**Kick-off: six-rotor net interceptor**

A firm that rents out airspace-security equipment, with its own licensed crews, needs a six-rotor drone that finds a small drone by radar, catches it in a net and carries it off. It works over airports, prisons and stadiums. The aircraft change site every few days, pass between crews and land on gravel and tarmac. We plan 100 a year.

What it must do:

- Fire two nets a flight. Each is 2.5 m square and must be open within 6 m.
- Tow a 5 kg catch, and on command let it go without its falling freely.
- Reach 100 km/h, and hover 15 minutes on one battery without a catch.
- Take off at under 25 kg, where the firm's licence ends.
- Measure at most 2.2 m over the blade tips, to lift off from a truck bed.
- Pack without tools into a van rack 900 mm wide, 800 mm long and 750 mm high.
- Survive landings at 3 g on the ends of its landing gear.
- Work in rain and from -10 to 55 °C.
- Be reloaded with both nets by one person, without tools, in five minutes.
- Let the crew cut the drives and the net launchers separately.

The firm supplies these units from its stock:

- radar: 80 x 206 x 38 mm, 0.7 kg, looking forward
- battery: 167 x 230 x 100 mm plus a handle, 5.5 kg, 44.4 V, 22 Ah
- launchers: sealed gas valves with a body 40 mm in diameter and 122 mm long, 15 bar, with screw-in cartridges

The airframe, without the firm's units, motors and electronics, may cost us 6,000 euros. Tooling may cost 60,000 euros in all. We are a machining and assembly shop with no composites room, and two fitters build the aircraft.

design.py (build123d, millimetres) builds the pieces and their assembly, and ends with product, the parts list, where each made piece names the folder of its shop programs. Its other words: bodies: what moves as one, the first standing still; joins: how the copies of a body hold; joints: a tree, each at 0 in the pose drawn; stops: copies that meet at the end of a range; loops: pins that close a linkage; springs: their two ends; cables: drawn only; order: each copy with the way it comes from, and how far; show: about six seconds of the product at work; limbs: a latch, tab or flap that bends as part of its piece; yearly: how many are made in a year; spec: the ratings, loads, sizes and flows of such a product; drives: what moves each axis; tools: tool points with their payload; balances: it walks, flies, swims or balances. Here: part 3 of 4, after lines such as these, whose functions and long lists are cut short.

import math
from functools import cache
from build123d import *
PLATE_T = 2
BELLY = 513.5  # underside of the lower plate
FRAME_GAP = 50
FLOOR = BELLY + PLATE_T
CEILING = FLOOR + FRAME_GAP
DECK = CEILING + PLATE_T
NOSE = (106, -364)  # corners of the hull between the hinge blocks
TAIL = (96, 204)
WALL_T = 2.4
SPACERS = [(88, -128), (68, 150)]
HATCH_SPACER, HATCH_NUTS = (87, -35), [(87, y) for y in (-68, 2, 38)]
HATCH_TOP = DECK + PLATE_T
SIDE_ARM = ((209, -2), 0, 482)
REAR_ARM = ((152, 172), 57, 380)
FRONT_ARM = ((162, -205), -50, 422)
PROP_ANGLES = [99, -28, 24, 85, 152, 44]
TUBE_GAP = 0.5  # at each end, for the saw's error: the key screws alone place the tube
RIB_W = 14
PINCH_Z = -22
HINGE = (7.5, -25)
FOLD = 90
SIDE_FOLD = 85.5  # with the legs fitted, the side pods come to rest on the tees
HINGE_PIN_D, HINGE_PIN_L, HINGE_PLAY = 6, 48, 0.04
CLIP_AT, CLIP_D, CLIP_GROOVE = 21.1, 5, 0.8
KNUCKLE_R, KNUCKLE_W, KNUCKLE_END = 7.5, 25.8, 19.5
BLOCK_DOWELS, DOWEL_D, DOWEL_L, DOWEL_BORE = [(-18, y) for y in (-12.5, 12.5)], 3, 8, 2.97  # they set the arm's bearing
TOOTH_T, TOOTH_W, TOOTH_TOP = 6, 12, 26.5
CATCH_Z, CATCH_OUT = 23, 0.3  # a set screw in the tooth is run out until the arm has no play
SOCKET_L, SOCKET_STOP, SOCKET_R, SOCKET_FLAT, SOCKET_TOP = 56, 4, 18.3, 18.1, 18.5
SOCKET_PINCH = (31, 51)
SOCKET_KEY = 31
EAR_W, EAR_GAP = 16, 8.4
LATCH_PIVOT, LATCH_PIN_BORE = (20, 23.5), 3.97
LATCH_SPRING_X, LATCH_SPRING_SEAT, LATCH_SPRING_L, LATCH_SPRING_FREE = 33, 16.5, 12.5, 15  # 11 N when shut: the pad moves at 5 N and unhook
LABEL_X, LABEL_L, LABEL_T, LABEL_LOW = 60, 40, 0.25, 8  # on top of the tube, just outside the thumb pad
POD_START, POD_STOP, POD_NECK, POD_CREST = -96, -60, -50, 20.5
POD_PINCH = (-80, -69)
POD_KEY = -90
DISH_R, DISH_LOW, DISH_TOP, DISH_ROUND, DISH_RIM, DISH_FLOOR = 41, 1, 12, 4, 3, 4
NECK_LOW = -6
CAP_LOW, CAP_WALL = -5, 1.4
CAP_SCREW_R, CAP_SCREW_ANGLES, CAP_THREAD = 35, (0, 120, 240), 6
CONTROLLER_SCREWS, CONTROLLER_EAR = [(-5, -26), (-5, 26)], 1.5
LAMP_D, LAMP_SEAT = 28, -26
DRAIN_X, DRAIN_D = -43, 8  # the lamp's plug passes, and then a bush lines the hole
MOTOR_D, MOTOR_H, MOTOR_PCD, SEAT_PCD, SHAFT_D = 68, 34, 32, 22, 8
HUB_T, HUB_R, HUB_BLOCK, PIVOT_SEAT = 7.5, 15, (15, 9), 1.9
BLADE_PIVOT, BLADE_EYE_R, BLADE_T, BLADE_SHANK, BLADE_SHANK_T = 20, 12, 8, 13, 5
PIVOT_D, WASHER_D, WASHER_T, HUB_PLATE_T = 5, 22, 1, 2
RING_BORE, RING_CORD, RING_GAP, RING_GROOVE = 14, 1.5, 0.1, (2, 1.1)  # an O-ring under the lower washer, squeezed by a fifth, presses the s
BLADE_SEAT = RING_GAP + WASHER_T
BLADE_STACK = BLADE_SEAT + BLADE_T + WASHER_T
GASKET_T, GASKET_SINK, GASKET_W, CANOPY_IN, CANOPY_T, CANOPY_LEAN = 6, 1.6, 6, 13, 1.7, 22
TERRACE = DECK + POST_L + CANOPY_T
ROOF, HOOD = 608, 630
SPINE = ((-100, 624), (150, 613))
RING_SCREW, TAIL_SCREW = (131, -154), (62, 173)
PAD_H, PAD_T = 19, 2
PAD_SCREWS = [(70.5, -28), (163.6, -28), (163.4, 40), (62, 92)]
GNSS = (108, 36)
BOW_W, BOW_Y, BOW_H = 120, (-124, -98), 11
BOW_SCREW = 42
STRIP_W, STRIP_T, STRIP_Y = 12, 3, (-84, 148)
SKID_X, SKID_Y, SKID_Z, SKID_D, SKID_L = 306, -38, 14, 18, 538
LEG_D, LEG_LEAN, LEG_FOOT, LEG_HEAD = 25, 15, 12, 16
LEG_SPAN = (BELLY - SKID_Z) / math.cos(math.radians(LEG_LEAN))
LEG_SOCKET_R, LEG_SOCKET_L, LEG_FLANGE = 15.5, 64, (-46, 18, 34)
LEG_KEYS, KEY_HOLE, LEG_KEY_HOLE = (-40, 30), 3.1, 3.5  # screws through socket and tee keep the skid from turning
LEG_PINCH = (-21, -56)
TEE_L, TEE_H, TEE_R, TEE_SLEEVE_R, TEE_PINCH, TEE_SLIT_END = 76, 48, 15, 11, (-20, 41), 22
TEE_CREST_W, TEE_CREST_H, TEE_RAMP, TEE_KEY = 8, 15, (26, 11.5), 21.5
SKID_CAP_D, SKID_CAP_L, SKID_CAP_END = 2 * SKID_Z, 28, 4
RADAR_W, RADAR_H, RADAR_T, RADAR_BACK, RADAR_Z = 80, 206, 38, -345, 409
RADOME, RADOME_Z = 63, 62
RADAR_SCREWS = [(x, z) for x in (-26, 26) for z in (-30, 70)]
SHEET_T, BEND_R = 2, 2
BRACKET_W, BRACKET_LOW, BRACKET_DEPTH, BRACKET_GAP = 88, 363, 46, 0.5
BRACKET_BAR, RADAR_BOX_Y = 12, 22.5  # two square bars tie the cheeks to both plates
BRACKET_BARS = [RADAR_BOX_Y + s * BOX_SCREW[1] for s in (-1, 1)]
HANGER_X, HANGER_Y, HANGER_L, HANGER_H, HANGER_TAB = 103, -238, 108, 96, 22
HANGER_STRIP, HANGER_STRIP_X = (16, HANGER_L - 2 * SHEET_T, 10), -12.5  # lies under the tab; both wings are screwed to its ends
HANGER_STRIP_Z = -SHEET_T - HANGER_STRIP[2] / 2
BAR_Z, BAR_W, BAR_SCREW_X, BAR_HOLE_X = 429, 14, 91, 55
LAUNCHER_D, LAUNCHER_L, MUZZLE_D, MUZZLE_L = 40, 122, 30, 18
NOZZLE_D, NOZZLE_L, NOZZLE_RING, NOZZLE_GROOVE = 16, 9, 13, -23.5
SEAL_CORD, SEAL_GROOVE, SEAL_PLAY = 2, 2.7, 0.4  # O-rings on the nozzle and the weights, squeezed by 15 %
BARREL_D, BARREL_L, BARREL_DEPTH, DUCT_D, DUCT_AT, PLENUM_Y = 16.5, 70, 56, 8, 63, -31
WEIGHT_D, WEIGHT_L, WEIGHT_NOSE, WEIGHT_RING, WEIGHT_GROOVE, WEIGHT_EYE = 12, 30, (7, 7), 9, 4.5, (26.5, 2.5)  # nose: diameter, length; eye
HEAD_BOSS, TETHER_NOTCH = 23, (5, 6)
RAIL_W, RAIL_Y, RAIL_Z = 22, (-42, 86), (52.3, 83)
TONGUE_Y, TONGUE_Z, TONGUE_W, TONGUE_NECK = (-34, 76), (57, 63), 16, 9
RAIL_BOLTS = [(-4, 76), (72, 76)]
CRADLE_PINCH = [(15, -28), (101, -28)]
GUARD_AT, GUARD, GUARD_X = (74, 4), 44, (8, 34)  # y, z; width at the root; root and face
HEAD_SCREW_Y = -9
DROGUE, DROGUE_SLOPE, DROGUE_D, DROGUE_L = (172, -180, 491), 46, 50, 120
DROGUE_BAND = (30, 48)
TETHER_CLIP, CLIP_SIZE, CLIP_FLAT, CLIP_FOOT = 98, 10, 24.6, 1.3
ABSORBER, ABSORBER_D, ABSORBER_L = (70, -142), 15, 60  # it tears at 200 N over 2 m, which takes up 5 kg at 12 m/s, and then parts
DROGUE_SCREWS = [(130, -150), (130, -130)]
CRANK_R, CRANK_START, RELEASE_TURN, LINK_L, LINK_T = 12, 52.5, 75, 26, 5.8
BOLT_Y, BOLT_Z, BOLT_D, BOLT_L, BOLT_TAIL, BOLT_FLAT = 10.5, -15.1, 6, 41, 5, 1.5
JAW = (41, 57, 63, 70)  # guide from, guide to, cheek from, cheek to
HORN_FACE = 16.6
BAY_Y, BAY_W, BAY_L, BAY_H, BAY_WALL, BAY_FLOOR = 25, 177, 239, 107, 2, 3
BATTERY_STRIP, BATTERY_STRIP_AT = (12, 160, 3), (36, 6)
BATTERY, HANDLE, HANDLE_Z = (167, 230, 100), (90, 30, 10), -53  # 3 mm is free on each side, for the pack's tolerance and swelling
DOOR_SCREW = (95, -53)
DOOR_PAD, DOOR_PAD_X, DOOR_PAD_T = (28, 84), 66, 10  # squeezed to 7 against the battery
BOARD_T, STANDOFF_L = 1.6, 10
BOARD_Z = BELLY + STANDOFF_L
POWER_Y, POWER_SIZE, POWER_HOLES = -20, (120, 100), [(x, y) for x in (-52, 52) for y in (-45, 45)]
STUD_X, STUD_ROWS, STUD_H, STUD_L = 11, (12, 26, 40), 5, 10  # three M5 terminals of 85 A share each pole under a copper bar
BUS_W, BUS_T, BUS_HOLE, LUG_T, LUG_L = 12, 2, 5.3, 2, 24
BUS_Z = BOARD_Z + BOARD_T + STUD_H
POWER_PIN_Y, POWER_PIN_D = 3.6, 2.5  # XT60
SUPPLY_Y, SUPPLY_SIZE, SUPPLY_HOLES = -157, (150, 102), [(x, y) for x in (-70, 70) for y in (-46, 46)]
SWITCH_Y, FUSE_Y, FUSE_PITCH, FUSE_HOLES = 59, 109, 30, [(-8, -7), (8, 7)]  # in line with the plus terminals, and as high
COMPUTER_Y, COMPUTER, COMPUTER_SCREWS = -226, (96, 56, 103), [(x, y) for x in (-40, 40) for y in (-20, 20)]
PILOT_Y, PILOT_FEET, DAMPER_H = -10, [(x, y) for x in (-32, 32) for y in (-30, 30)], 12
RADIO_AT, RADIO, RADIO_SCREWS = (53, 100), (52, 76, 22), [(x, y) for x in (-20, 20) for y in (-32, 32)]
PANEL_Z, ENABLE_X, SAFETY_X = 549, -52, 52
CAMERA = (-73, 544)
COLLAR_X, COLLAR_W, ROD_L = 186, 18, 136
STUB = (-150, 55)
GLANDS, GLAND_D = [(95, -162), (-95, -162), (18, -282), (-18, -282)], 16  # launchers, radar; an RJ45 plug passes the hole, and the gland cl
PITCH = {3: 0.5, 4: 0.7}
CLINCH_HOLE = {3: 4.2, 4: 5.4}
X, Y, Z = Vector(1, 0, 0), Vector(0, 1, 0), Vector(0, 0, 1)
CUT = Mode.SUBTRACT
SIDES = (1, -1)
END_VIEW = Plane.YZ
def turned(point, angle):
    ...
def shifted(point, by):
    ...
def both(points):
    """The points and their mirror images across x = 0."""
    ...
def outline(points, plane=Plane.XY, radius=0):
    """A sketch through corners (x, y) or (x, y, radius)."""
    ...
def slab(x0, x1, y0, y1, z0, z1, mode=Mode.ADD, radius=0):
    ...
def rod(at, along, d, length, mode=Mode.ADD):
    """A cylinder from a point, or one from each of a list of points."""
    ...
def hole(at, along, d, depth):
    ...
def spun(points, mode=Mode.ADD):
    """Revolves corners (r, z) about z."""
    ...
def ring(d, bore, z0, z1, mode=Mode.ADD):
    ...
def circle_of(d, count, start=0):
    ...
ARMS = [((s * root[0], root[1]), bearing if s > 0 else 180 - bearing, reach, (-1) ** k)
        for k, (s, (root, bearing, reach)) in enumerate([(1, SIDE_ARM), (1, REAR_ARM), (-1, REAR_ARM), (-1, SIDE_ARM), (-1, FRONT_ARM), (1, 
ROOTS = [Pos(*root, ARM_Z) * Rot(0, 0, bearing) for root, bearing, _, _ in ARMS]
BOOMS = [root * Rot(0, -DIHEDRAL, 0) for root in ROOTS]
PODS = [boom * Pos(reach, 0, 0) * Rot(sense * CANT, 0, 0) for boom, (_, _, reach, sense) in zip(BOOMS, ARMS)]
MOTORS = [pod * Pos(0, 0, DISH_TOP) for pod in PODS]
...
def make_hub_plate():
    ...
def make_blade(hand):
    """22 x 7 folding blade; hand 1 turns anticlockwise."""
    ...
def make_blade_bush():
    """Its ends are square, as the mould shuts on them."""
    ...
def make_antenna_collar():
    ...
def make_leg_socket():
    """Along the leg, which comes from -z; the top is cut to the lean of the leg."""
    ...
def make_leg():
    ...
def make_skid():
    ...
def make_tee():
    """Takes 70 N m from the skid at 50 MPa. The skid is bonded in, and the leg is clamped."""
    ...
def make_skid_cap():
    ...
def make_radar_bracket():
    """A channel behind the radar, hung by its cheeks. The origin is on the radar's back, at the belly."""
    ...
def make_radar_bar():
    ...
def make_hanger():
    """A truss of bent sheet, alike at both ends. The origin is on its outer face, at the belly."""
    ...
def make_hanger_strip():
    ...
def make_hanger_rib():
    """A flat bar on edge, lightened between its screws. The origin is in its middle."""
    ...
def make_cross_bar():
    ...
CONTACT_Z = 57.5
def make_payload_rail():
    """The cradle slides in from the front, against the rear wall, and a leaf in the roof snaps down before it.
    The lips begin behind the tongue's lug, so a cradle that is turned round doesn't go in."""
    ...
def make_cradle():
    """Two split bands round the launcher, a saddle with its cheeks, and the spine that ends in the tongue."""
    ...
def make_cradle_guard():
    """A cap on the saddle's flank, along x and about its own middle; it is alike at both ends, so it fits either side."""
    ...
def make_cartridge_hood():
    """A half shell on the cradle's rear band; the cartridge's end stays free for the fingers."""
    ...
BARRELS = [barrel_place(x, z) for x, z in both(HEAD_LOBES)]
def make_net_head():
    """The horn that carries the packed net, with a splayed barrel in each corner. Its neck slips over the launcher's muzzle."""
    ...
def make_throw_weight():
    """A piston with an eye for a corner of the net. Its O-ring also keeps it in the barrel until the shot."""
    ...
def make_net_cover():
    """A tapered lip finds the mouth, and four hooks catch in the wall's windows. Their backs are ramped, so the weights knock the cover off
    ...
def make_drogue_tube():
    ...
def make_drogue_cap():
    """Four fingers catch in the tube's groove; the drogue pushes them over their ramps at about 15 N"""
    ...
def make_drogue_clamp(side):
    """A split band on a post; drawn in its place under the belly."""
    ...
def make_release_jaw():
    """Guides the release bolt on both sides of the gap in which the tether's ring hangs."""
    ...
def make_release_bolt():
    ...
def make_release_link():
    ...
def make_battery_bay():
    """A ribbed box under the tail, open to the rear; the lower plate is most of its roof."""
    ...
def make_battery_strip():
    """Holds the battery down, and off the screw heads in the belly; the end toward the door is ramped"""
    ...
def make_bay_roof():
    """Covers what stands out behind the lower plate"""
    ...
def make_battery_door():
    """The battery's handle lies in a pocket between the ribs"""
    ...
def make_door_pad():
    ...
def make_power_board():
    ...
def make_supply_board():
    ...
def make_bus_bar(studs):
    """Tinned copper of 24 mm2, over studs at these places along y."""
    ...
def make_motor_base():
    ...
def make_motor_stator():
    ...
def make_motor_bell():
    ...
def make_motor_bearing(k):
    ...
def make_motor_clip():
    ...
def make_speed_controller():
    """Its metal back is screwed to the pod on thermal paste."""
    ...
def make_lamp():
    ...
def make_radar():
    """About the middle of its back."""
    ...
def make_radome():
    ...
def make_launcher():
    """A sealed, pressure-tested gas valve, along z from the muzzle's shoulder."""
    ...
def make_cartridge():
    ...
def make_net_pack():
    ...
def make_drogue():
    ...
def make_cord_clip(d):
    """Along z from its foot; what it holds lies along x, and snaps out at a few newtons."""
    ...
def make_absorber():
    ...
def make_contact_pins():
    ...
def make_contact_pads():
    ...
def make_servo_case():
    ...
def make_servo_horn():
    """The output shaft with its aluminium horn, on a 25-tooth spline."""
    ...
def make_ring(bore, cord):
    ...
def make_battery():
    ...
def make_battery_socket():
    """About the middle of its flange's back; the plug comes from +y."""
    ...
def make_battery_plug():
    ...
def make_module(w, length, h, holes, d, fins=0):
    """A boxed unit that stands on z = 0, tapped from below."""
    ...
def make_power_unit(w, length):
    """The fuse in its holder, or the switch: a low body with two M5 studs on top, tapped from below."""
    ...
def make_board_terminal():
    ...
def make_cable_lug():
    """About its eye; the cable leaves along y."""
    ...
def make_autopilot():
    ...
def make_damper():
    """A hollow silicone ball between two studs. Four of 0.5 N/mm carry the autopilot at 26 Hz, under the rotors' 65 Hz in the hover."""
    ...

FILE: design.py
def make_panel_unit(head, behind, bore=0):
    """A round unit with an M12 x 1 neck: its head stands on z = 0, the rest lies behind the panel."""
    with BuildPart() as unit:
        spun([(0, -behind), (6, -behind), (6, 0), (8.5, 0), (8.5, head - 1), (7.5, head), (5, head), (5, head - 0.6), (0, head - 0.6)])
        if bore:
            hole((0, 0, head), -Z, bore, 10)
    return unit.part


def make_safety_plug():
    with BuildPart() as plug:
        spun([(0, -10), (4, -10), (4, 0), (7, 0), (7, 20, 2), (0, 20)])
    return plug.part


def make_power_socket():
    """XT60 socket, lying; about the middle of its two pins, on the board."""
    with BuildPart() as socket:
        extrude(outline([(-7.8, 0), (7.8, 0), (7.8, 6), (5.6, 8.2), (-7.8, 8.2)], END_VIEW.offset(-2)), 17.5)
        slab(8, 15.5, -6.5, 6, 1.2, 6.4, CUT)
        with BuildSketch(), Locations((0, POWER_PIN_Y), (0, -POWER_PIN_Y)):
            Circle(POWER_PIN_D / 2)
        extrude(amount=-BOARD_T - 1)
    return socket.part


def make_power_plug():
    with BuildPart() as plug:
        slab(8, 15.5, -6.5, 6, 1.2, 6.4)
        extrude(outline([(-7.8, 0.2), (7.8, 0.2), (7.8, 6), (5.6, 8.2), (-7.8, 8.2)], END_VIEW.offset(15.5)), 14)
    return plug.part


def make_gnss_antenna():
    with BuildPart() as antenna:
        rod((0, 0, 0), Z, 58, 1)
        slab(-18, 18, -18, 18, 1, 11, radius=3)
    return antenna.part


def make_rod_antenna():
    with BuildPart() as antenna:
        spun([(0, 0), (2, 0), (2, 20), (1.7, ROD_L, 1), (0, ROD_L)])
    return antenna.part


def make_stub_antenna():
    with BuildPart() as antenna:
        spun([(0, -9), (3, -9), (3, 0), (9, 0), (9, 60), (7, 70), (6.5, 233, 5), (0, 233)])
    return antenna.part


# ---------------------------------------------------------------- standard parts

def hex_socket(top, across, depth):
    with BuildSketch(level(top - depth)) as key:
        RegularPolygon(across / 2, 6, major_radius=False)
    return key.sketch


def shank(d, length):
    return [(0, -length), (0.38 * d, -length), (d / 2, 0.12 * d - length)]


@cache
def make_cap_screw(d, length):
    r = {3: 2.75, 4: 3.5}[d]
    with BuildPart() as screw:
        spun([*shank(d, length), (d / 2, 0), (r, 0), (r, 0.9 * d), (0.9 * r, d), (0, d)])
        extrude(hex_socket(d, {3: 2.5, 4: 3}[d], 0.55 * d), d, mode=CUT)
    return screw.part


@cache
def make_button_screw(d, length):
    r, h = 0.95 * d, 0.55 * d
    with BuildPart() as screw:
        spun([*shank(d, length), (d / 2, 0), (r, 0), (r, 0.2 * h), (0.75 * r, 0.7 * h), (0.45 * r, h), (0, h)])
        extrude(hex_socket(h, {3: 2, 4: 2.5}[d], 0.6 * h), d, mode=CUT)
    return screw.part


def make_set_screw(d, length):
    with BuildPart() as screw:
        spun([*shank(d, length), (d / 2, 0), (0, 0)])
        extrude(hex_socket(0, d / 2, 0.7 * d), d, mode=CUT)
    return screw.part


def make_countersunk_screw(d, length):
    with BuildPart() as screw:
        spun([*shank(d, length), (d / 2, -0.62 * d), (1.12 * d, 0), (0, 0)])
        extrude(hex_socket(0, 2.5, 1.8), d, mode=CUT)
    return screw.part


@cache
def make_tapping_screw(length):
    with BuildPart() as screw:
        spun([(0, -length), (0.3, -length), (1.45, 2.3 - length), (1.45, 0), (2.75, 0), (2.75, 1.4), (1.8, 2.4), (0, 2.4)])
        slab(-1.4, 1.4, -0.3, 0.3, 1.2, 2.4, CUT)
        slab(-0.3, 0.3, -1.4, 1.4, 1.2, 2.4, CUT)
    return screw.part


def make_shoulder_screw(shoulder, length, d, thread, head):
    """About the step that seats on the work; the thread points to -z."""
    r = shoulder / 2 - 0.01
    with BuildPart() as screw:
        spun([*shank(d, thread), (d / 2, 0), (r, 0), (r, length), (r + 2, length), (r + 2, length + head - 0.5), (r + 1.5, length + head), (0, length + head)])
        extrude(hex_socket(length + head, 2.5, head), d, mode=CUT)
    return screw.part


@cache
def make_thumb_screw(length):
    with BuildPart() as screw:
        spun([*shank(4, length), (2, 0), (4, 0), (4, 6), (8, 6), (8, 9.5, 0.5), (0, 9.5)])
    return screw.part


def make_ring_screw():
    with BuildPart() as screw:
        spun([*shank(4, 8), (2, 0), (5, 0), (5, 3), (2.5, 7), (0, 7)])
        with Locations(Pos(0, 0, 13.5) * Rot(0, 90, 0)):
            Torus(7, 1.6)
    return screw.part


@cache
def make_lock_nut(d):
    across, body, top = {3: (5.5, 2.4, 4), 4: (7, 3.2, 5)}[d]
    with BuildPart() as nut:
        extrude(hex_socket(body, across, body), body)
        spun([(0, body), (0.47 * across, body), (0.4 * across, top), (0, top)])
        hole((0, 0, 0), Z, d, top)
    return nut.part


def make_thin_nut(d, across, high):
    with BuildPart() as nut:
        extrude(hex_socket(high, across, high), high)
        hole((0, 0, 0), Z, d, high)
    return nut.part


def make_flange_nut():
    with BuildPart() as nut:
        extrude(hex_socket(5, 8, 5), 5)
        spun([(0, 0), (5.9, 0), (5.9, 1), (3.9, 1.8), (0, 1.8)])
        hole((0, 0, 0), Z, 5, 5)
    return nut.part


@cache
def make_clinch_nut(d):
    outer, high = {3: (6.3, 1.5), 4: (7.9, 2)}[d]
    with BuildPart() as nut:
        ring(outer, d, 0, high)
        ring(CLINCH_HOLE[d], d, -0.9, 0)
    return nut.part


@cache
def make_sleeve(d, bore, z0, z1):
    with BuildPart() as sleeve:
        ring(d, bore, z0, z1)
    return sleeve.part


def make_bush(bore, d, length, flange):
    with BuildPart() as bush:
        spun([(bore / 2 + 0.02, 1 - length), (d / 2 - 0.3, 1 - length), (d / 2, 1.5 - length), (d / 2, 0), (flange / 2, 0), (flange / 2, 1), (bore / 2 + 0.02, 1)])
    return bush.part


def make_e_clip():
    with BuildPart() as clip:
        ring(11, 5, 0, 0.7)
        extrude(outline([(0, -2.05), (2, -2.05), (6, -3.5), (6, 3.5), (2, 2.05), (0, 2.05)]), 1, mode=CUT)
    return clip.part


def make_dowel(d, length):
    with BuildPart() as dowel:
        rod((0, 0, 0), Z, d, length)
        chamfer(dowel.edges().filter_by(GeomType.CIRCLE), d / 10)
    return dowel.part


def make_gland():
    with BuildPart() as gland:
        extrude(hex_socket(4, 20, 4), 4)
        spun([(0, -8), (GLAND_D / 2, -8), (GLAND_D / 2, 6), (10, 6), (10, 17, 5), (7, 22), (0, 22)])
        hole((0, 0, -8), Z, 4, 30)
    return gland.part


# ---------------------------------------------------------------- the aircraft

DOWN = Rot(180, 0, 0)
TO_Y, FROM_Y, TO_X = Rot(-90, 0, 0), Rot(90, 0, 0), Rot(0, 90, 0)  # turn a piece's z axis to +y, -y, +x
SIDE_PODS, PLAIN_PODS = [PODS[0], PODS[3]], [PODS[k] for k in (1, 2, 4, 5)]
TUBES = [boom * Pos(SOCKET_STOP + TUBE_GAP, 0, 0) * Rot(90 - 90 * arm[3], 0, 0) for boom, arm in zip(BOOMS, ARMS)]
PINS = [boom * Pos(HINGE[0], 0, HINGE[1]) * Rot(90 * s, 0, 0) for boom, s in zip(BOOMS, (1, 1, -1, -1, -1, 1))]
COLLAR = BOOMS[0] * Pos(COLLAR_X, 0, 0)
RADAR = Pos(0, RADAR_BACK, RADAR_Z)
RADAR_BARS = [Pos(0, RADAR_BACK + y, BELLY - BRACKET_BAR / 2) for y in BRACKET_BARS]
SPINE_DROP = (SPINE[1][1] - SPINE[0][1]) / (SPINE[1][0] - SPINE[0][0])
STRIP = Pos(0, STRIP_Y[0], SPINE[0][1] + SPINE_DROP * (STRIP_Y[0] - SPINE[0][0])) * Rot(math.degrees(math.atan(SPINE_DROP)), 0, 0)
PANEL = Pos(0, TAIL[1], PANEL_Z)
PANEL_UNITS = [Pos(CAMERA[0], NOSE[1], CAMERA[1]) * FROM_Y, PANEL * Pos(ENABLE_X, 0, 0) * TO_Y, PANEL * Pos(SAFETY_X, 0, 0) * TO_Y]
HANGER_STRIPS = [hanger * Pos(HANGER_STRIP_X, 0, HANGER_STRIP_Z) for hanger in HANGERS]
WING_SCREWS = [strip * Pos(0, s * HANGER_L / 2, 0) * Rot(-90 * s, 0, 0) for strip in HANGER_STRIPS for s in SIDES]
BAR_BOLTS = [Pos(x, HANGER_Y + s * (HANGER_L / 2 + SHEET_T), BAR_Z) * Rot(-90 * s, 0, 0) for s in (-1, 1) for x in (BAR_SCREW_X, -BAR_SCREW_X)]
RAIL_SCREWS = [place * Pos(s * RAIL_W / 2, y, z) * Rot(0, 90 * s, 0) for s, place in zip(SIDES, LAUNCHERS) for y, z in RAIL_BOLTS]
BAND_SCREWS = [place * Pos(6, y, z) * TO_X for place in LAUNCHERS for y, z in CRADLE_PINCH] + [place * Pos(-s * 31.5, 6, sum(DROGUE_BAND) / 2) * TO_Y for s, place in zip(SIDES, DROGUES)]
COLLAR_SCREW = COLLAR * Pos(0, -6, 21.5) * FROM_Y
TOW_RINGS = [release * Pos((JAW[1] + JAW[2]) / 2, BOLT_Y, BOLT_Z + BOLT_D / 2 - 7) for release in RELEASES]
WEIGHTS = [launcher * barrel * Pos(0, 0, -BARREL_DEPTH) for launcher in LAUNCHERS for barrel in BARRELS]
TETHER_CLIPS = [drogue * Pos(0, -CLIP_FLAT, TETHER_CLIP) * FROM_Y * Rot(0, 0, 90) for drogue in DROGUES]
ABSORBER_CLIPS = [Pos(*p, BELLY) * DOWN for p in both([ABSORBER])]
ABSORBERS = [clip * Pos(0, 0, CLIP_FOOT + ABSORBER_D / 2) for clip in ABSORBER_CLIPS]
LUGS = [Pos(-STUD_X, POST_YS[-1], BUS_Z), Pos(STUD_X, MINUS_BAR[-1], BUS_Z + BUS_T)]
STUD_NUTS = [*(Pos(*p, BUS_Z + BUS_T) for p in STUD_SPOTS[:-1] + [(-STUD_X, y) for y in POST_YS[:-1]]), *(lug * Pos(0, 0, LUG_T) for lug in LUGS)]


def at(places, piece):
    return [place * piece for place in places]

def upright(spots, z):
    return [Pos(*p, z) for p in spots]


def hanging(spots, z):
    return [Pos(*p, z) * DOWN for p in spots]


def on_each(places, *offsets):
    return [place * offset for place in places for offset in offsets]


if __name__ == "__main__":
    blades = {hand: make_blade(hand) for hand in SIDES}
    assembly = Compound(children=[
        Pos(0, 0, BELLY) * make_lower_plate(),  # Lower plate-1
        Pos(0, 0, CEILING) * make_upper_plate(),  # Upper plate-1
        make_nose_wall_left(),  # Nose wall left-1
        make_nose_wall_right(),  # Nose wall right-1
        make_flank_wall(1),  # Flank wall left-1
        make_flank_wall(-1),  # Flank wall right-1
        make_hip_wall(1),  # Hip wall left-1
        make_hip_wall(-1),  # Hip wall right-1
        make_tail_wall(),  # Tail wall-1
        *at(upright(both([*SPACERS, HATCH_SPACER]), FLOOR), make_spacer()),  # Spacer
        *at(on_each(HANGERS, Pos(HANGER_STRIP_X, 0, PLATE_T + FRAME_GAP / 2)), make_hanger_rib()),  # Hanger rib
        *at(BOXES, make_frame_box()),  # Frame box
        Pos(0, 0, DECK) * make_hatch(),  # Hatch-1
        *at(hanging(both(HATCH_NUTS), CEILING), make_clinch_nut(4)),  # Deck nut
        *at(upright(HATCH_SPOTS, HATCH_TOP), make_button_screw(4, 8)),  # Hatch screw
        *at(ROOTS, make_hinge_block()),  # Hinge block
        *at(upright(DOWEL_SPOTS, BELLY), make_dowel(DOWEL_D, DOWEL_L)),  # Block dowel
        *at(ROOTS, make_block_liner()),  # Block liner
        *at(hanging(BELLY_SPOTS, BELLY), make_button_screw(4, 8)),  # Belly screw
        *at(upright(DECK_SPOTS, DECK), make_button_screw(4, 8)),  # Deck screw
        *at(hanging(SOLE_SPOTS, BELLY), make_tapping_screw(9.5)),  # Sole screw
        *at(upright(RIM_SPOTS, DECK), make_tapping_screw(9.5)),  # Rim screw
        *at(upright(M4_NUT_SPOTS, FLOOR), make_clinch_nut(4)),  # Belly nut
        *at(upright(SERVO_SPOTS, FLOOR), make_clinch_nut(3)),  # Servo nut
        *at(hanging(GLANDS, BELLY), make_gland()),  # Gland
        *at(upright(GLANDS, FLOOR), make_thin_nut(GLAND_D, 22, 5)),  # Gland nut

        make_canopy(),  # Canopy-1
        Pos(0, 0, DECK) * make_canopy_gasket(),  # Canopy gasket-1
        *at(upright(POST_SPOTS, DECK), make_canopy_post()),  # Canopy post
        *at(hanging(POST_SPOTS, CEILING), make_button_screw(4, 8)),  # Post screw
        *at(upright(both([RING_SCREW]), TERRACE), make_ring_screw()),  # Ring screw
        *at(upright(both([TAIL_SCREW]), TERRACE), make_thumb_screw(8)),  # Canopy thumb screw
        Pos(0, 0, ROOF) * make_antenna_pad(1),  # Antenna pad left-1
        Pos(0, 0, ROOF) * make_antenna_pad(-1),  # Antenna pad right-1
        *at(upright(both(PAD_SCREWS), ROOF + PAD_T), make_button_screw(3, 8)),  # Pad screw
        *at(hanging(both(PAD_SCREWS), ROOF - CANOPY_T), make_lock_nut(3)),  # Pad nut
        *at(upright(both([GNSS]), ROOF), make_gnss_antenna()),  # Satellite antenna
        make_hood_bow(),  # Hood bow-1
        *at(hanging(both([(BOW_SCREW, sum(BOW_Y) / 2)]), HOOD - CANOPY_T), make_tapping_screw(9.5)),  # Bow screw
        STRIP * make_spine_strip(),  # Spine strip-1

        *at(BOOMS, make_arm_socket()),  # Arm socket
        *at(on_each(BOOMS, TO_X), make_socket_liner()),  # Socket liner
        *at(on_each(BOOMS, *[Pos(HINGE[0], s * KNUCKLE_W / 2, HINGE[1]) * Rot(-90 * s, 0, 0) for s in SIDES]), make_bush(HINGE_PIN_D, 8, 6, 12)),  # Hinge bush
        *at(PINS, make_hinge_pin()),  # Hinge pin
        *at(on_each(PINS, *[Pos(0, 0, z + 0.05) * Rot(0, 0, 180) for z in (CLIP_AT, -CLIP_AT - CLIP_GROOVE)]), make_e_clip()),  # Hinge clip
        *at(on_each(BOOMS, Pos(-CATCH_OUT, 0, CATCH_Z) * TO_X), make_set_screw(3, TOOTH_T)),  # Catch screw
        *at(on_each(BOOMS, Pos(LATCH_PIVOT[0], 0, LATCH_PIVOT[1])), make_latch()),  # Latch
        *at(on_each(BOOMS, Pos(LATCH_PIVOT[0], -EAR_W / 2, LATCH_PIVOT[1]) * TO_Y), make_dowel(4, EAR_W)),  # Latch pin
        *at(on_each(BOOMS, Pos(LATCH_SPRING_X, 0, LATCH_SPRING_SEAT)), make_latch_spring()),  # Latch spring
        *at(on_each(BOOMS, Pos(LABEL_X, 0, 0)), make_latch_label()),  # Latch label
        *at([TUBES[0], TUBES[3]], make_arm_tube(SIDE_ARM[2])),  # Side tube
        *at([TUBES[1], TUBES[2]], make_arm_tube(REAR_ARM[2])),  # Rear tube
        *at([TUBES[4], TUBES[5]], make_arm_tube(FRONT_ARM[2])),  # Front tube
        *at(on_each(BOOMS, *[Pos(x, -RIB_W / 2, PINCH_Z) * FROM_Y for x in SOCKET_PINCH]), make_cap_screw(3, 14)),  # Socket pinch screw
        *at(on_each(BOOMS, *[Pos(SOCKET_KEY, s * SOCKET_FLAT, 0) * Rot(-90 * s, 0, 0) for s in SIDES]), make_button_screw(3, 5)),  # Socket key screw
        *at(PODS, make_motor_pod()),  # Motor pod
        *at(PODS, make_pod_liner()),  # Pod liner
        *at(on_each(PODS, *[Pos(x, -RIB_W / 2, PINCH_Z) * FROM_Y for x in POD_PINCH]), make_cap_screw(3, 14)),  # Pod pinch screw
        *at(on_each(PODS, Pos(POD_KEY, 0, POD_CREST)), make_button_screw(3, 8)),  # Pod key screw
        *at(PLAIN_PODS, make_pod_cap()),  # Pod cap
        *at(SIDE_PODS, make_pod_cap(lamp=True)),  # Lamp cap
        *at(on_each(SIDE_PODS, Pos(0, 0, LAMP_SEAT)), make_lamp()),  # Lamp
        *at(on_each(SIDE_PODS, Pos(DRAIN_X, 0, NECK_LOW) * DOWN), make_bush(DRAIN_D - 1.6, DRAIN_D, 3.2, DRAIN_D + 1)),  # Lamp lead bush
        *at(on_each(PODS, *hanging([turned((CAP_SCREW_R, 0), a) for a in CAP_SCREW_ANGLES], CAP_LOW + 3)), make_cap_screw(3, 8)),  # Cap screw
        *at(on_each(PODS, Pos(0, 0, DISH_TOP - DISH_FLOOR)), make_speed_controller()),  # Speed controller
        *at(on_each(PODS, *hanging(CONTROLLER_SCREWS, DISH_TOP - DISH_FLOOR - CONTROLLER_EAR)), make_cap_screw(3, 5)),  # Controller screw
        *at(MOTORS, make_motor_base()),  # Motor base
        *at(MOTORS, make_motor_stator()),  # Motor stator
        *at(MOTORS, make_motor_bearing(0)),  # Motor lower bearing
        *at(MOTORS, make_motor_bearing(1)),  # Motor upper bearing
        *at(BELLS, make_motor_bell()),  # Motor bell
        *at(BELLS, make_motor_clip()),  # Motor clip
        *at(on_each(PODS, *hanging(circle_of(MOTOR_PCD, 4, 45), DISH_TOP - DISH_FLOOR)), make_countersunk_screw(4, 10)),  # Motor screw
        *at(HUBS, make_hub()),  # Hub
        *at(on_each(HUBS, *upright(circle_of(SEAT_PCD, 4, 45), HUB_T - 3.2)), make_cap_screw(3, 8)),  # Hub screw
        *at(on_each(HUBS, Pos(0, 0, HUB_T + BLADE_STACK)), make_hub_plate()),  # Hub plate
        *at(on_each(PIVOTS, Pos(0, 0, (RING_GAP - RING_GROOVE[1]) / 2)), make_ring(RING_BORE, RING_CORD)),  # Blade friction ring
        *at(on_each(PIVOTS, Pos(0, 0, RING_GAP), Pos(0, 0, BLADE_SEAT + BLADE_T)), make_sleeve(WASHER_D, PIVOT_D + 0.1, 0, WASHER_T)),  # Blade washer
        *at(on_each(PIVOTS, Pos(0, 0, BLADE_SEAT)), make_blade_bush()),  # Blade bush
        *at(on_each(PIVOTS, Pos(0, 0, -PIVOT_SEAT)), make_shoulder_screw(PIVOT_D, PIVOT_SEAT + BLADE_STACK + HUB_PLATE_T, 4, 5, 2)),  # Blade screw
        *at(on_each([p for k, p in enumerate(PIVOTS) if ARMS[k // 2][3] > 0], Pos(0, 0, BLADE_SEAT + BLADE_T / 2)), blades[1]),  # Blade anticlockwise
        *at(on_each([p for k, p in enumerate(PIVOTS) if ARMS[k // 2][3] < 0], Pos(0, 0, BLADE_SEAT + BLADE_T / 2)), blades[-1]),  # Blade clockwise
        COLLAR * make_antenna_collar(),  # Antenna collar-1
        COLLAR * Pos(0, 0, -17) * DOWN * make_rod_antenna(),  # Rod antenna-1

        *at(on_each(FEET, Pos(0, 0, LEG_SPAN)), make_leg_socket()),  # Leg socket
        *at(upright(HIP_SPOTS, DECK), make_cap_screw(4, 60)),  # Leg socket screw
        *at(on_each(FEET, *[Pos(x, -RIB_W / 2, z) * FROM_Y for x, z in (shifted(LEG_PINCH, (0, LEG_SPAN)), TEE_PINCH)]), make_cap_screw(3, 14)),  # Leg pinch screw
        *at(on_each(FEET, Pos(0, 0, LEG_FOOT)), make_leg()),  # Leg
        *at(FEET, make_tee()),  # Tee
        *at(FEET, make_skid()),  # Skid
        *at(on_each(FEET, *[Pos(0, s * TEE_KEY, TEE_CREST_H) for s in SIDES]), make_button_screw(3, 8)),  # Skid screw
        *at(on_each(FEET, Pos(LEG_SOCKET_R, 0, LEG_SPAN + LEG_KEYS[0]) * TO_X, Pos(0, -TEE_R, LEG_KEYS[1]) * FROM_Y), make_button_screw(3, 5)),  # Leg key screw
        *at(on_each(FEET, *[Pos(0, s * (SKID_L / 2 + SKID_CAP_END), 0) * Rot(90 * s, 0, 0) for s in SIDES]), make_skid_cap()),  # Skid cap
        *at([*BAND_SCREWS, COLLAR_SCREW], make_cap_screw(3, 18)),  # Band screw
        *at(on_each([*BAND_SCREWS, COLLAR_SCREW], Pos(0, 0, -12) * DOWN), make_lock_nut(3)),  # Band nut

        Pos(0, RADAR_BACK, BELLY) * make_radar_bracket(),  # Radar bracket-1
        *at(RADAR_BARS, make_radar_bar()),  # Radar bar
        *at(upright(BRACKET_SPOTS, DECK), make_cap_screw(4, 60)),  # Radar bar screw
        *at([bar * Pos(s * BRACKET_W / 2, 0, 0) * Rot(0, 90 * s, 0) for s in SIDES for bar in RADAR_BARS], make_button_screw(4, 8)),  # Bracket screw
        RADAR * make_radar(),  # Radar-1
        RADAR * Pos(0, 2 - RADAR_T, RADOME_Z) * make_radome(),  # Upper radome-1
        RADAR * Pos(0, 2 - RADAR_T, -RADOME_Z) * make_radome(),  # Lower radome-1
        *at([RADAR * Pos(x, SHEET_T, z) * TO_Y for x, z in RADAR_SCREWS], make_button_screw(4, 8)),  # Radar screw
        *at(HANGERS, make_hanger()),  # Hanger
        *at(HANGER_STRIPS, make_hanger_strip()),  # Hanger strip
        *at(WING_SCREWS, make_button_screw(4, 8)),  # Wing screw
        *at(hanging(HANGER_SPOTS, BELLY - SHEET_T - HANGER_STRIP[2]), make_button_screw(4, 20)),  # Hanger screw
        *at([Pos(0, HANGER_Y + s * HANGER_L / 2, BAR_Z) * Rot(-90 * s, 0, 0) for s in (-1, 1)], make_cross_bar()),  # Cross bar
        *at(BAR_BOLTS, make_button_screw(3, 10)),  # Bar screw
        *at(on_each(BAR_BOLTS, Pos(0, 0, -2 * SHEET_T) * DOWN), make_lock_nut(3)),  # Bar nut
        *at(LAUNCHERS, make_payload_rail()),  # Payload rail
        *at(RAIL_SCREWS, make_cap_screw(4, 30)),  # Rail screw
        *at(on_each(RAIL_SCREWS, Pos(0, 0, -RAIL_W - SHEET_T) * DOWN), make_lock_nut(4)),  # Rail nut
        *at(on_each(LAUNCHERS, Pos(0, TONGUE_Y[1], CONTACT_Z)), make_contact_pins()),  # Contact pins
        *at(on_each(LAUNCHERS, Pos(0, TONGUE_Y[1], CONTACT_Z)), make_contact_pads()),  # Contact pads
        *at(LAUNCHERS, make_cradle()),  # Cradle
        *at(on_each(LAUNCHERS, *[Pos(0, GUARD_AT[0], 0) * Rot(0, 0, 90 - 90 * s) for s in SIDES]), make_cradle_guard()),  # Cradle guard
        *at(LAUNCHERS, make_cartridge_hood()),  # Cartridge hood
        *at(on_each(LAUNCHERS, TO_Y), make_launcher()),  # Launcher
        *at(on_each(LAUNCHERS, TO_Y * Pos(0, 0, LAUNCHER_L)), make_cartridge()),  # Launcher cartridge
        *at(on_each(LAUNCHERS, TO_Y * Pos(0, 0, NOZZLE_GROOVE)), make_ring(NOZZLE_RING, SEAL_CORD)),  # Nozzle ring
        *at(LAUNCHERS, make_net_head()),  # Net head
        *at(WEIGHTS, make_throw_weight()),  # Throw weight
        *at(on_each(WEIGHTS, Pos(0, 0, WEIGHT_GROOVE)), make_ring(WEIGHT_RING, SEAL_CORD)),  # Weight ring
        *at(LAUNCHERS, make_net_pack()),  # Net
        *at(LAUNCHERS, make_net_cover()),  # Net cover
        *at(on_each(LAUNCHERS, Pos(HEAD_BOSS, HEAD_SCREW_Y, 0) * TO_X), make_sleeve(5, 4, -6, 0)),  # Head insert
        *at(on_each(LAUNCHERS, Pos(MUZZLE_D / 2 + 10, HEAD_SCREW_Y, 0) * TO_X), make_thumb_screw(12)),  # Head screw

        make_drogue_clamp(1),  # Drogue clamp left-1
        make_drogue_clamp(-1),  # Drogue clamp right-1
        *at(DROGUES, make_drogue_tube()),  # Drogue tube
        *at(DROGUES, make_drogue()),  # Drogue
        *at(on_each(DROGUES, Pos(0, 0, DROGUE_L)), make_drogue_cap()),  # Drogue cap
        *at(TETHER_CLIPS, make_cord_clip(3)),  # Tether clip
        *at(ABSORBER_CLIPS, make_cord_clip(ABSORBER_D)),  # Absorber clip
        *at(ABSORBERS, make_absorber()),  # Tether absorber
        *at(hanging(BAY_SPOTS + JAW_SPOTS + both(DROGUE_SCREWS), BELLY - 4), make_button_screw(4, 10)),  # Fitting screw
        *at(on_each(RELEASES, DOWN), make_servo_case()),  # Servo
        *at(on_each(RELEASES, Rot(0, 0, CRANK_START) * DOWN), make_servo_horn()),  # Servo horn
        *at(hanging(SERVO_SPOTS, BELLY - 2.5), make_button_screw(3, 8)),  # Servo screw
        *at(RELEASES, make_release_jaw()),  # Release jaw
        *at(on_each(RELEASES, Pos(*BOLT_PIN, BOLT_Z)), make_release_bolt()),  # Release bolt
        *at(on_each(RELEASES, Pos(*CRANK_PIN, -HORN_FACE - 0.1) * Rot(0, 0, LINK_ANGLE) * DOWN), make_release_link()),  # Release link
        *at(on_each(RELEASES, *hanging([CRANK_PIN, BOLT_PIN], -HORN_FACE)), make_shoulder_screw(4, 6, 3, 4, 2.5)),  # Link screw
        *at(on_each(TOW_RINGS, TO_X), make_ring(14, 3)),  # Tow ring

        BAY * make_battery_bay(),  # Battery bay-1
        BAY * make_bay_roof(),  # Bay roof-1
        *at([BAY * Pos(*p) for p in both([BATTERY_STRIP_AT])], make_battery_strip()),  # Battery strip
        BAY * Pos(0, BAY_WALL, BAY_FLOOR - BAY_H) * make_battery(),  # Battery-1
        BAY * Pos(0, BAY_L, 0) * make_battery_door(),  # Battery door-1
        *at([BAY * Pos(s * DOOR_PAD_X, BAY_L, HANDLE_Z) * FROM_Y for s in SIDES], make_door_pad()),  # Door pad
        *at([BAY * Pos(x, BAY_L, z) * TO_Y for x, z in both([DOOR_SCREW])], make_sleeve(5, 4, -6, 0)),  # Door insert
        *at([BAY * Pos(x, BAY_L + 3, z) * TO_Y for x, z in both([DOOR_SCREW])], make_thumb_screw(10)),  # Door screw

        *at(upright(STANDOFF_SPOTS, BELLY), make_sleeve(CLINCH_HOLE[3], 3, 0, STANDOFF_L)),  # Standoff
        Pos(0, POWER_Y, BOARD_Z) * make_power_board(),  # Power board-1
        Pos(0, SUPPLY_Y, BOARD_Z) * make_supply_board(),  # Supply board-1
        *at(upright(STANDOFF_SPOTS, BOARD_Z + BOARD_T), make_button_screw(3, 6)),  # Board screw
        *at(POWER_SOCKETS, make_power_socket()),  # Power socket
        *at(POWER_SOCKETS, make_power_plug()),  # Power plug
        *at(upright(STUD_SPOTS, BOARD_Z + BOARD_T), make_board_terminal()),  # Board terminal
        Pos(-STUD_X, FUSE_Y, FLOOR) * make_power_unit(26, 48),  # Main fuse-1
        Pos(-STUD_X, SWITCH_Y, FLOOR) * make_power_unit(32, 46),  # Drive switch-1
        Pos(-STUD_X, 0, BUS_Z) * make_bus_bar(PLUS_BAR),  # Plus bar-1
        Pos(STUD_X, 0, BUS_Z) * make_bus_bar(MINUS_BAR),  # Minus bar-1
        Pos(-STUD_X, 0, BUS_Z) * make_bus_bar(LINK_BAR),  # Link bar-1
        *at(LUGS, make_cable_lug()),  # Cable lug
        *at(STUD_NUTS, make_flange_nut()),  # Stud nut
        *at(hanging(FUSE_SPOTS, BELLY), make_button_screw(4, 8)),  # Module screw
        Pos(0, COMPUTER_Y, BELLY) * DOWN * make_module(*COMPUTER, COMPUTER_SCREWS, 4, 11),  # Computer-1
        *at(upright(COMPUTER_SPOTS, FLOOR), make_button_screw(4, 8)),  # Computer screw
        *at(hanging(PILOT_SPOTS, DECK), make_clinch_nut(3)),  # Hatch nut
        *at(upright(PILOT_SPOTS, HATCH_TOP), make_damper()),  # Damper
        Pos(0, PILOT_Y, HATCH_TOP + DAMPER_H) * make_autopilot(),  # Autopilot-1
        *at(upright(PILOT_SPOTS, HATCH_TOP + DAMPER_H + 2), make_lock_nut(3)),  # Autopilot nut
        Pos(*RADIO_AT, DECK) * make_module(*RADIO, RADIO_SCREWS, 3, 7),  # Radio-1
        *at(hanging(RADIO_SPOTS, CEILING), make_button_screw(3, 8)),  # Radio screw
        PANEL * make_battery_socket(),  # Battery socket-1
        *at([PANEL * Pos(x, 2.5, 0) * TO_Y for x in (-26, 26)], make_tapping_screw(9.5)),  # Panel screw
        PANEL * make_battery_plug(),  # Battery plug-1
        PANEL_UNITS[0] * make_panel_unit(3, 24),  # Camera-1
        PANEL_UNITS[1] * make_panel_unit(6, 22),  # Enable switch-1
        PANEL_UNITS[2] * make_panel_unit(3, 18, 8),  # Safety socket-1
        *at(on_each(PANEL_UNITS, Pos(0, 0, -WALL_T) * DOWN), make_thin_nut(12, 14, 2.5)),  # Panel nut
        PANEL_UNITS[2] * Pos(0, 0, 3) * make_safety_plug(),  # Safety plug-1
        Pos(*STUB, BELLY) * DOWN * make_stub_antenna(),  # Stub antenna-1
        Pos(*STUB, FLOOR) * make_thin_nut(6, 10, 3.2),  # Antenna nut-1
    ])


# ---------------------------------------------------------------- product

def made(name, material, finish):
    return {name: {"folder": name.lower().replace(" ", "_"), "material": material, "finish": finish}}


def bought(what, *names, **more):
    return {name: {"bought": what, **more} for name in names}


def thread(male, d, start, end, pitch=None):
    return {"male": male, "d": d, "pitch": pitch or PITCH[d], "from": list(start), "to": list(end)}


def taps(spots, d, z0, z1):
    return [thread(False, d, (*p, z0), (*p, z1)) for p in spots]


ALLOY, STRONG, SHEET, NYLON, STAINLESS = "aluminium 6061-T6", "aluminium 7075-T6", "aluminium 5052-H32", "PA12", "stainless steel 303"
ANODISED, CARBON, BLACK, CHARCOAL = "black anodised", "#262628 anodised", "black plastic", "#343436 plastic"
MOTOR = "brushless outrunner motor 6215, 170 KV, 12S, 40 A, sealed bearings"
RADAR_UNIT = "electronically scanned radar, 24 V 40 W, Ethernet"
LAUNCHER_UNIT = "sealed net launcher with its cartridge, 12 V, sold pressure-tested"
SERVO = "hobby servo standard 60 g, digital, 180 deg, 2 N m, aluminium horn"
NECK = [thread(True, 12, (0, 0, 0), (0, 0, -12), 1)]
POWER_UNIT_THREADS = [*taps(FUSE_HOLES, 4, 0, 8), *(thread(True, 5, (0, s * FUSE_PITCH / 2, BUS_Z - FLOOR), (0, s * FUSE_PITCH / 2, BUS_Z - FLOOR + STUD_L), 0.8) for s in SIDES)]

PIECES = {
    **made("Lower plate", ALLOY, CARBON), **made("Upper plate", ALLOY, CARBON), **made("Hatch", ALLOY, CARBON), **made("Spacer", ALLOY, ANODISED), **made("Canopy post", ALLOY, ANODISED),
    **{k: v for name in ("Nose wall left", "Nose wall right", "Flank wall left", "Flank wall right", "Hip wall left", "Hip wall right", "Tail wall", "Hood bow", "Pod cap", "Lamp cap",
                         "Antenna collar", "Block liner", "Socket liner", "Pod liner", "Payload rail", "Cradle", "Cradle guard", "Cartridge hood", "Drogue clamp left", "Drogue clamp right", "Drogue tube", "Drogue cap", "Release jaw",
                         "Release link", "Net head", "Battery strip", "Battery door") for k, v in made(name, NYLON, BLACK).items()},
    **made("Antenna pad left", NYLON, CHARCOAL), **made("Antenna pad right", NYLON, CHARCOAL), **made("Net cover", NYLON, CHARCOAL),
    **made("Battery bay", "ASA", BLACK), **made("Bay roof", "ASA", BLACK), **made("Plus bar", "copper", "tin"), **made("Minus bar", "copper", "tin"), **made("Link bar", "copper", "tin"),
    **made("Canopy", "ASA", "white plastic"), **made("Spine strip", "ASA", CHARCOAL), **made("Canopy gasket", "foam", "black foam"), **made("Door pad", "foam", "black foam"),
    **made("Hinge block", ALLOY, ANODISED), **made("Arm socket", ALLOY, ANODISED), **made("Latch", STRONG, ANODISED), **made("Motor pod", ALLOY, ANODISED),

    **made("Hub", STRONG, ANODISED), **made("Hub plate", STRONG, ANODISED), **made("Blade bush", STRONG, ANODISED), **made("Leg socket", ALLOY, ANODISED), **made("Tee", ALLOY, ANODISED),
    **made("Hinge pin", STAINLESS, "stainless steel"), **made("Release bolt", STAINLESS, "stainless steel"), **made("Throw weight", STAINLESS, "stainless steel"), **made("Latch spring", "stainless steel 304", "stainless steel"),
    **made("Side tube", STRONG, CARBON), **made("Rear tube", STRONG, CARBON), **made("Front tube", STRONG, CARBON), **made("Leg", STRONG, CARBON), **made("Skid", STRONG, CARBON),
    **made("Blade anticlockwise", "PA6-GF30", "#4a4a4c plastic"), **made("Blade clockwise", "PA6-GF30", "#4a4a4c plastic"),
    **made("Frame box", ALLOY, ANODISED), **made("Radar bar", ALLOY, ANODISED), **made("Hanger strip", ALLOY, ANODISED), **made("Hanger rib", ALLOY, ANODISED),
    **made("Radar bracket", SHEET, ANODISED), **made("Hanger", SHEET, ANODISED), **made("Cross bar", SHEET, ANODISED),
    **made("Power board", "FR4", "green"), **made("Supply board", "FR4", "green"),

    # Screws into metal go in with thread locker, those on plastics at a low torque; the locker is not listed
    **bought("ISO7380 M4x8", "Belly screw", "Deck screw", "Post screw", "Hatch screw", "Radar screw", "Bracket screw", "Wing screw", "Module screw", "Computer screw", finish="stainless steel"),
    **bought("ISO7380 M4x10", "Fitting screw", finish="stainless steel"),
    **bought("ISO7380 M4x20", "Hanger screw", finish="stainless steel"),
    **bought("ISO7380 M3x5", "Socket key screw", "Leg key screw", finish="stainless steel"),
    **bought("ISO7380 M3x6", "Board screw", finish="stainless steel"),
    **bought("ISO7380 M3x8", "Pod key screw", "Skid screw", "Pad screw", "Servo screw", "Radio screw", finish="stainless steel"),
    **bought("ISO7380 M3x10", "Bar screw", finish="stainless steel"),
    **bought("ISO4762 M3x5", "Controller screw", finish="stainless steel"),
    **bought("ISO4762 M3x8", "Cap screw", "Hub screw", finish="stainless steel"),
    **bought("ISO4762 M3x14", "Socket pinch screw", "Pod pinch screw", "Leg pinch screw", finish="stainless steel"),
    **bought("ISO4762 M3x18", "Band screw", finish="stainless steel"),
    **bought("ISO4762 M4x60", "Leg socket screw", "Radar bar screw", finish="stainless steel"),
    **bought("ISO4762 M4x30", "Rail screw", finish="stainless steel"),
    **bought("ISO10642 M4x10", "Motor screw", finish="stainless steel"),
    **bought("TAPPING 2.9x9.5", "Sole screw", "Rim screw", "Bow screw", "Panel screw", finish="stainless steel"),
    **bought("ISO10511 M3", "Pad nut", "Band nut", "Bar nut", "Autopilot nut"), **bought("ISO10511 M4", "Rail nut"), **bought("ISO4035 M6", "Antenna nut"),
    **bought("CLINCH M4", "Belly nut", "Deck nut"), **bought("CLINCH M3", "Servo nut", "Hatch nut"), **bought("STANDOFF M3x10", "Standoff"), **bought("INSERT M4x6", "Head insert", "Door insert"),
    **bought("ORING 14x1.5", "Blade friction ring"), **bought("ORING 13x2", "Nozzle ring"), **bought("ORING 9x2", "Weight ring"),
    **bought("ISO4026 M3x6", "Catch screw"), **bought("DIN6799 5", "Hinge clip"), **bought("ISO2338 4x16", "Latch pin"), **bought("ISO2338 3x8", "Block dowel"),
    **bought("flanged plain bush 6 x 8 x 6, flange 12, plastic", "Hinge bush", material="filled pa6 with solid lubricant", finish="dark grey plastic", grams=0.28),
    **bought("open cable bush for an 8 mm hole, nylon", "Lamp lead bush", material="PA6", finish=BLACK, grams=0.1),
    **bought("self-adhesive label 40 x 30, printed: hold the motor pod, then press the latch", "Latch label", material="polyester", finish="yellow plastic", grams=0.4),
    **bought("thrust washer 5.1 x 22 x 1, acetal", "Blade washer", material="acetal (POM)", finish=BLACK, grams=0.5),
    **bought("rubber ferrule for 18 mm tube, round end", "Skid cap", material="rubber EPDM", finish="black rubber", grams=10),
    **bought("low-head shoulder screw 5 x 14, M4 x 5, 12.9", "Blade screw", material="alloy steel", finish="blackened steel", grams=3.4, threads=[thread(True, 4, (0, 0, 0), (0, 0, -5))]),
    **bought("miniature shoulder screw 4 x 6 with a short thread M3 x 4", "Link screw", material="alloy steel", finish="blackened steel", grams=1.6, threads=[thread(True, 3, (0, 0, 0), (0, 0, -4))]),
    **bought("ring-head hand screw M4 x 8, stainless", "Ring screw", material="stainless steel", finish="stainless steel", grams=7, threads=[thread(True, 4, (0, 0, 0), (0, 0, -8))]),
    **{name: {"bought": f"knurled thumb screw M4 x {length}, with collar, head 16 x 9.5", "material": "aluminium", "finish": ANODISED, "grams": 3, "threads": [thread(True, 4, (0, 0, 0), (0, 0, -length))]}
       for name, length in (("Canopy thumb screw", 8), ("Door screw", 10), ("Head screw", 12))},
    **bought("thin hexagon panel nut M12x1, 14 across flats", "Panel nut", material="brass", finish="nickel", grams=1.2, threads=[thread(False, 12, (0, 0, 0), (0, 0, 2.5), 1)]),
    **bought("split cable gland M16 x 1.5, nylon, for leads with plugs", "Gland", material="PA6", finish=BLACK, grams=8, threads=[thread(True, GLAND_D, (0, 0, 0), (0, 0, -8), 1.5)]),
    **bought("lock nut M16 x 1.5 for cable glands, nylon", "Gland nut", material="PA6", finish=BLACK, grams=1.3, threads=[thread(False, GLAND_D, (0, 0, 0), (0, 0, 5), 1.5)]),
    **bought("serrated flange nut M5, DIN 6923, stainless", "Stud nut", material="stainless steel", finish="stainless steel", grams=1.8, threads=[thread(False, 5, (0, 0, 0), (0, 0, 5), 0.8)]),
    **bought("tubular cable lug 16 mm2, M5, tinned", "Cable lug", material="copper", finish="tin", grams=6),
    **bought("solder-in board terminal with an M5 stud, 9 pins, 85 A", "Board terminal", material="brass", finish="tin", grams=7, threads=[thread(True, 5, (0, 0, STUD_H), (0, 0, STUD_H + STUD_L), 0.8)]),
    **bought("hollow silicone ball mount 12 high, 0.5 N/mm, two M3 studs", "Damper", material="silicone on steel studs", finish="blue rubber", grams=2,
             threads=[thread(True, 3, (0, 0, 0), (0, 0, -5)), thread(True, 3, (0, 0, DAMPER_H), (0, 0, DAMPER_H + 6.5))]),
    **bought("welded stainless ring 3 x 14", "Tow ring", material="stainless steel", finish="stainless steel", grams=3),
    **bought("self-adhesive cable clip for 3 mm, nylon", "Tether clip", material="PA6", finish=BLACK, grams=0.2),
    **bought("self-adhesive cable clip for 15 mm, nylon", "Absorber clip", material="PA6", finish=BLACK, grams=0.6),
    **bought("rip-stitch shock absorber in its sleeve, tears at 200 N over 2 m", "Tether absorber", material="fabric", finish="black fabric", grams=14),

    **bought(MOTOR, "Motor base", material="aluminium 7075", finish=ANODISED, grams=55, threads=taps(circle_of(MOTOR_PCD, 4, 45), 4, 0, 7.5)),
    **bought(MOTOR, "Motor stator", material="copper on silicon steel", finish="copper", grams=175),
    **bought(MOTOR, "Motor bell", material="aluminium and steel", finish=ANODISED, grams=125, threads=taps(circle_of(SEAT_PCD, 4, 45), 3, MOTOR_H, MOTOR_H - 6)),
    **bought(MOTOR, "Motor lower bearing", material="bearing steel", finish="steel", grams=7), **bought(MOTOR, "Motor upper bearing", material="bearing steel", finish="steel", grams=4),
    **bought(MOTOR, "Motor clip", material="spring steel", finish="blackened steel", grams=0.3),
    **bought("speed controller for brushless motors, 12S 60 A, potted, CAN, two screw ears", "Speed controller", material="potted circuit board", finish=BLACK, grams=45),
    **bought("LED navigation lamp 12 V 2 W", "Lamp", material="polycarbonate", finish="white plastic", grams=10),
    **bought(RADAR_UNIT, "Radar", material="aluminium", finish="#9b9b9d paint", grams=670, threads=[thread(False, 4, (x, 0, z), (x, -8, z)) for x, z in RADAR_SCREWS]),
    **bought(RADAR_UNIT, "Upper radome", material="PTFE", finish="#dcdab8 plastic", grams=15), **bought(RADAR_UNIT, "Lower radome", material="PTFE", finish="#cfcfd2 plastic", grams=15),
    **bought(LAUNCHER_UNIT, "Launcher", material="aluminium", finish="aluminium", grams=260), **bought(LAUNCHER_UNIT, "Launcher cartridge", material="steel", finish="brass", grams=60),
    **bought("capture net 2.5 m square, packed, with four corner cords and its tether", "Net", material="fabric", finish="light grey fabric", grams=170),
    **bought("drogue parachute, ripstop nylon, packed, with 2.4 m of its bridle folded on top", "Drogue", material="fabric", finish="orange fabric", grams=80),
    **bought("spring contact block, 4 gold-plated pins at 2.54, 2 A", "Contact pins", material="PBT and brass", finish=BLACK, grams=1),
    **bought("contact target block, 4 gold pads at 2.54, 2 A", "Contact pads", material="PBT and brass", finish="gold", grams=0.5),
    **bought(SERVO, "Servo", material="pa6, glass-filled", finish=BLACK, grams=58),
    **bought(SERVO, "Servo horn", material="aluminium", finish="orange anodised", grams=4, threads=taps([(CRANK_R, 0)], 3, HORN_FACE, HORN_FACE - 4.5)),
    **bought("lithium polymer battery 12S 44.4 V 22 Ah, 25 C, with handle, protection board and thermistor", "Battery", material="lithium polymer cells", finish="dark grey plastic", grams=5500),
    **bought("anti-spark panel socket, 2 poles, 60 V 175 A", "Battery socket", material="PA6 and brass", finish=BLACK, grams=18),
    **bought("anti-spark plug, 2 poles, 60 V 175 A", "Battery plug", material="PA6 and brass", finish="yellow plastic", grams=22),
    **bought("bolt-down fuse 58 V 175 A in its holder, M5 studs, with three 10 A taps", "Main fuse", material="PA6 and copper", finish=BLACK, grams=55, threads=POWER_UNIT_THREADS),
    **bought("solid-state DC switch 60 V 200 A, M5 studs, two enable inputs in series", "Drive switch", material="aluminium", finish="aluminium", grams=75, threads=POWER_UNIT_THREADS),
    **bought("XT60 board socket, lying, 60 A", "Power socket", material="PA6 and brass", finish="yellow plastic", grams=4),
    **bought("XT60 plug with hood, 60 A", "Power plug", material="PA6 and brass", finish="yellow plastic", grams=5),
    **bought("mission computer in a sealed case, 12 V 20 W, Ethernet switch", "Computer", material="aluminium", finish=ANODISED, grams=380, threads=taps(COMPUTER_SCREWS, 4, 0, 8)),
    **bought("autopilot with inertial sensors, two 5 V inputs, 3 W, CAN", "Autopilot", material="aluminium", finish="orange anodised", grams=75),
    **bought("data radio 12 V 8 W, two antenna ports, Ethernet", "Radio", material="aluminium", finish="aluminium", grams=110, threads=taps(RADIO_SCREWS, 3, 0, 8)),
    **bought("satellite patch antenna on a ground plane, active, 5 V", "Satellite antenna", material="ceramic", finish="light grey plastic", grams=35),
    **bought("rod antenna 136 mm, coaxial lead", "Rod antenna", material="glass fibre", finish=BLACK, grams=5),
    **bought("stub antenna 233 mm, M6 stud, coaxial lead", "Stub antenna", material="glass fibre", finish=BLACK, grams=40, threads=[thread(True, 6, (0, 0, 0), (0, 0, -9), 1)]),
    **bought("bullet camera 5 V 1 W, M12x1 neck", "Camera", material="aluminium", finish=CHARCOAL, grams=12, threads=NECK),
    **bought("latching push switch, 2 poles, 60 V 3 A, M12x1, sealed", "Enable switch", material="aluminium", finish="red anodised", grams=9, threads=NECK),
    **bought("panel socket, 2 poles, 24 V 5 A, M12x1", "Safety socket", material="brass", finish="nickel", grams=8, threads=NECK),
    **bought("shorting safety plug, 2 poles, 5 A", "Safety plug", material="PA6 and brass", finish="red plastic", grams=6),
}


def one(name, k=0):
    return f"{name}-{k + 1}"


def some(name, count, k=0):
    """The copies of the k-th set of so many."""
    return [one(name, k * count + j) for j in range(count)]


def pair(a, b, how):
    return [a, b, how]


SIX, TWO = range(6), range(2)
TUBE_OF = [one(*n) for n in (("Side tube", 0), ("Rear tube", 0), ("Rear tube", 1), ("Side tube", 1), ("Front tube", 0), ("Front tube", 1))]
CAP_OF = [one(*n) for n in (("Lamp cap", 0), ("Pod cap", 0), ("Pod cap", 1), ("Lamp cap", 1), ("Pod cap", 2), ("Pod cap", 3))]
BLADES_OF = [some("Blade anticlockwise" if ARMS[k][3] > 0 else "Blade clockwise", 2, k // 2) for k in SIX]
MOTOR_FIXED = ("Motor base", "Motor stator", "Motor lower bearing", "Motor upper bearing")
ARM_EXTRAS = {0: ["Lamp-1", "Lamp lead bush-1", "Antenna collar-1", "Rod antenna-1", "Band screw-7", "Band nut-7"], 3: ["Lamp-2", "Lamp lead bush-2"]}
DROGUE_CLAMPS = ["Drogue clamp left-1", "Drogue clamp right-1"]
WALLS = [one(f"{wall} wall {side}") for wall in ("Nose", "Flank", "Hip") for side in ("left", "right")] + ["Tail wall-1"]
ARM, LATCH, ROTOR, HORN, LINK, BOLT, TOW, COVER, NET = ([f"{name} {k + 1}" for k in SIX] for name in ("arm", "latch", "rotor", "release", "link", "bolt", "tow ring", "cover", "net"))
BLADE, WEIGHT, HOOK = ([f"{name} {n + 1}" for n in range(12)] for name in ("blade", "weight", "hook"))
FOLDS = [SIDE_FOLD if k % 3 == 0 else FOLD for k in SIX]
BOLT_STROKE = 2 * CRANK_PIN[0]
TOW_DROP, COVER_FLIGHT, WEIGHT_FLIGHT, NET_FLIGHT, HOOK_BEND = 30, 260, 88, 60, 4.5


def stowed(k):
    """Rotor k turned across its arm, with both blades laid back along the tube."""
    return {ROTOR[k]: (ARMS[k][1] + 90 - PROP_ANGLES[k]) % 360, BLADE[2 * k]: 90, BLADE[2 * k + 1]: -90}


def slide(name, place, axis, travel, at=(0, 0, 0), **more):
    return {"name": name, "type": "slide", "on": "frame", "moves": name, "at": spot(place, *at), "axis": way(place, *axis), "range": [0, travel], **more}


def hinge(name, on, place, axis, at=(0, 0, 0), **more):
    return {"name": name, "type": "hinge", "on": on, "moves": name, "at": spot(place, *at), "axis": way(place, *axis), **more}


BODIES, JOINTS, STOPS, SPRINGS, LOOPS, DRIVES, LIMBS = {"frame": []}, [], [], [], [], [], []
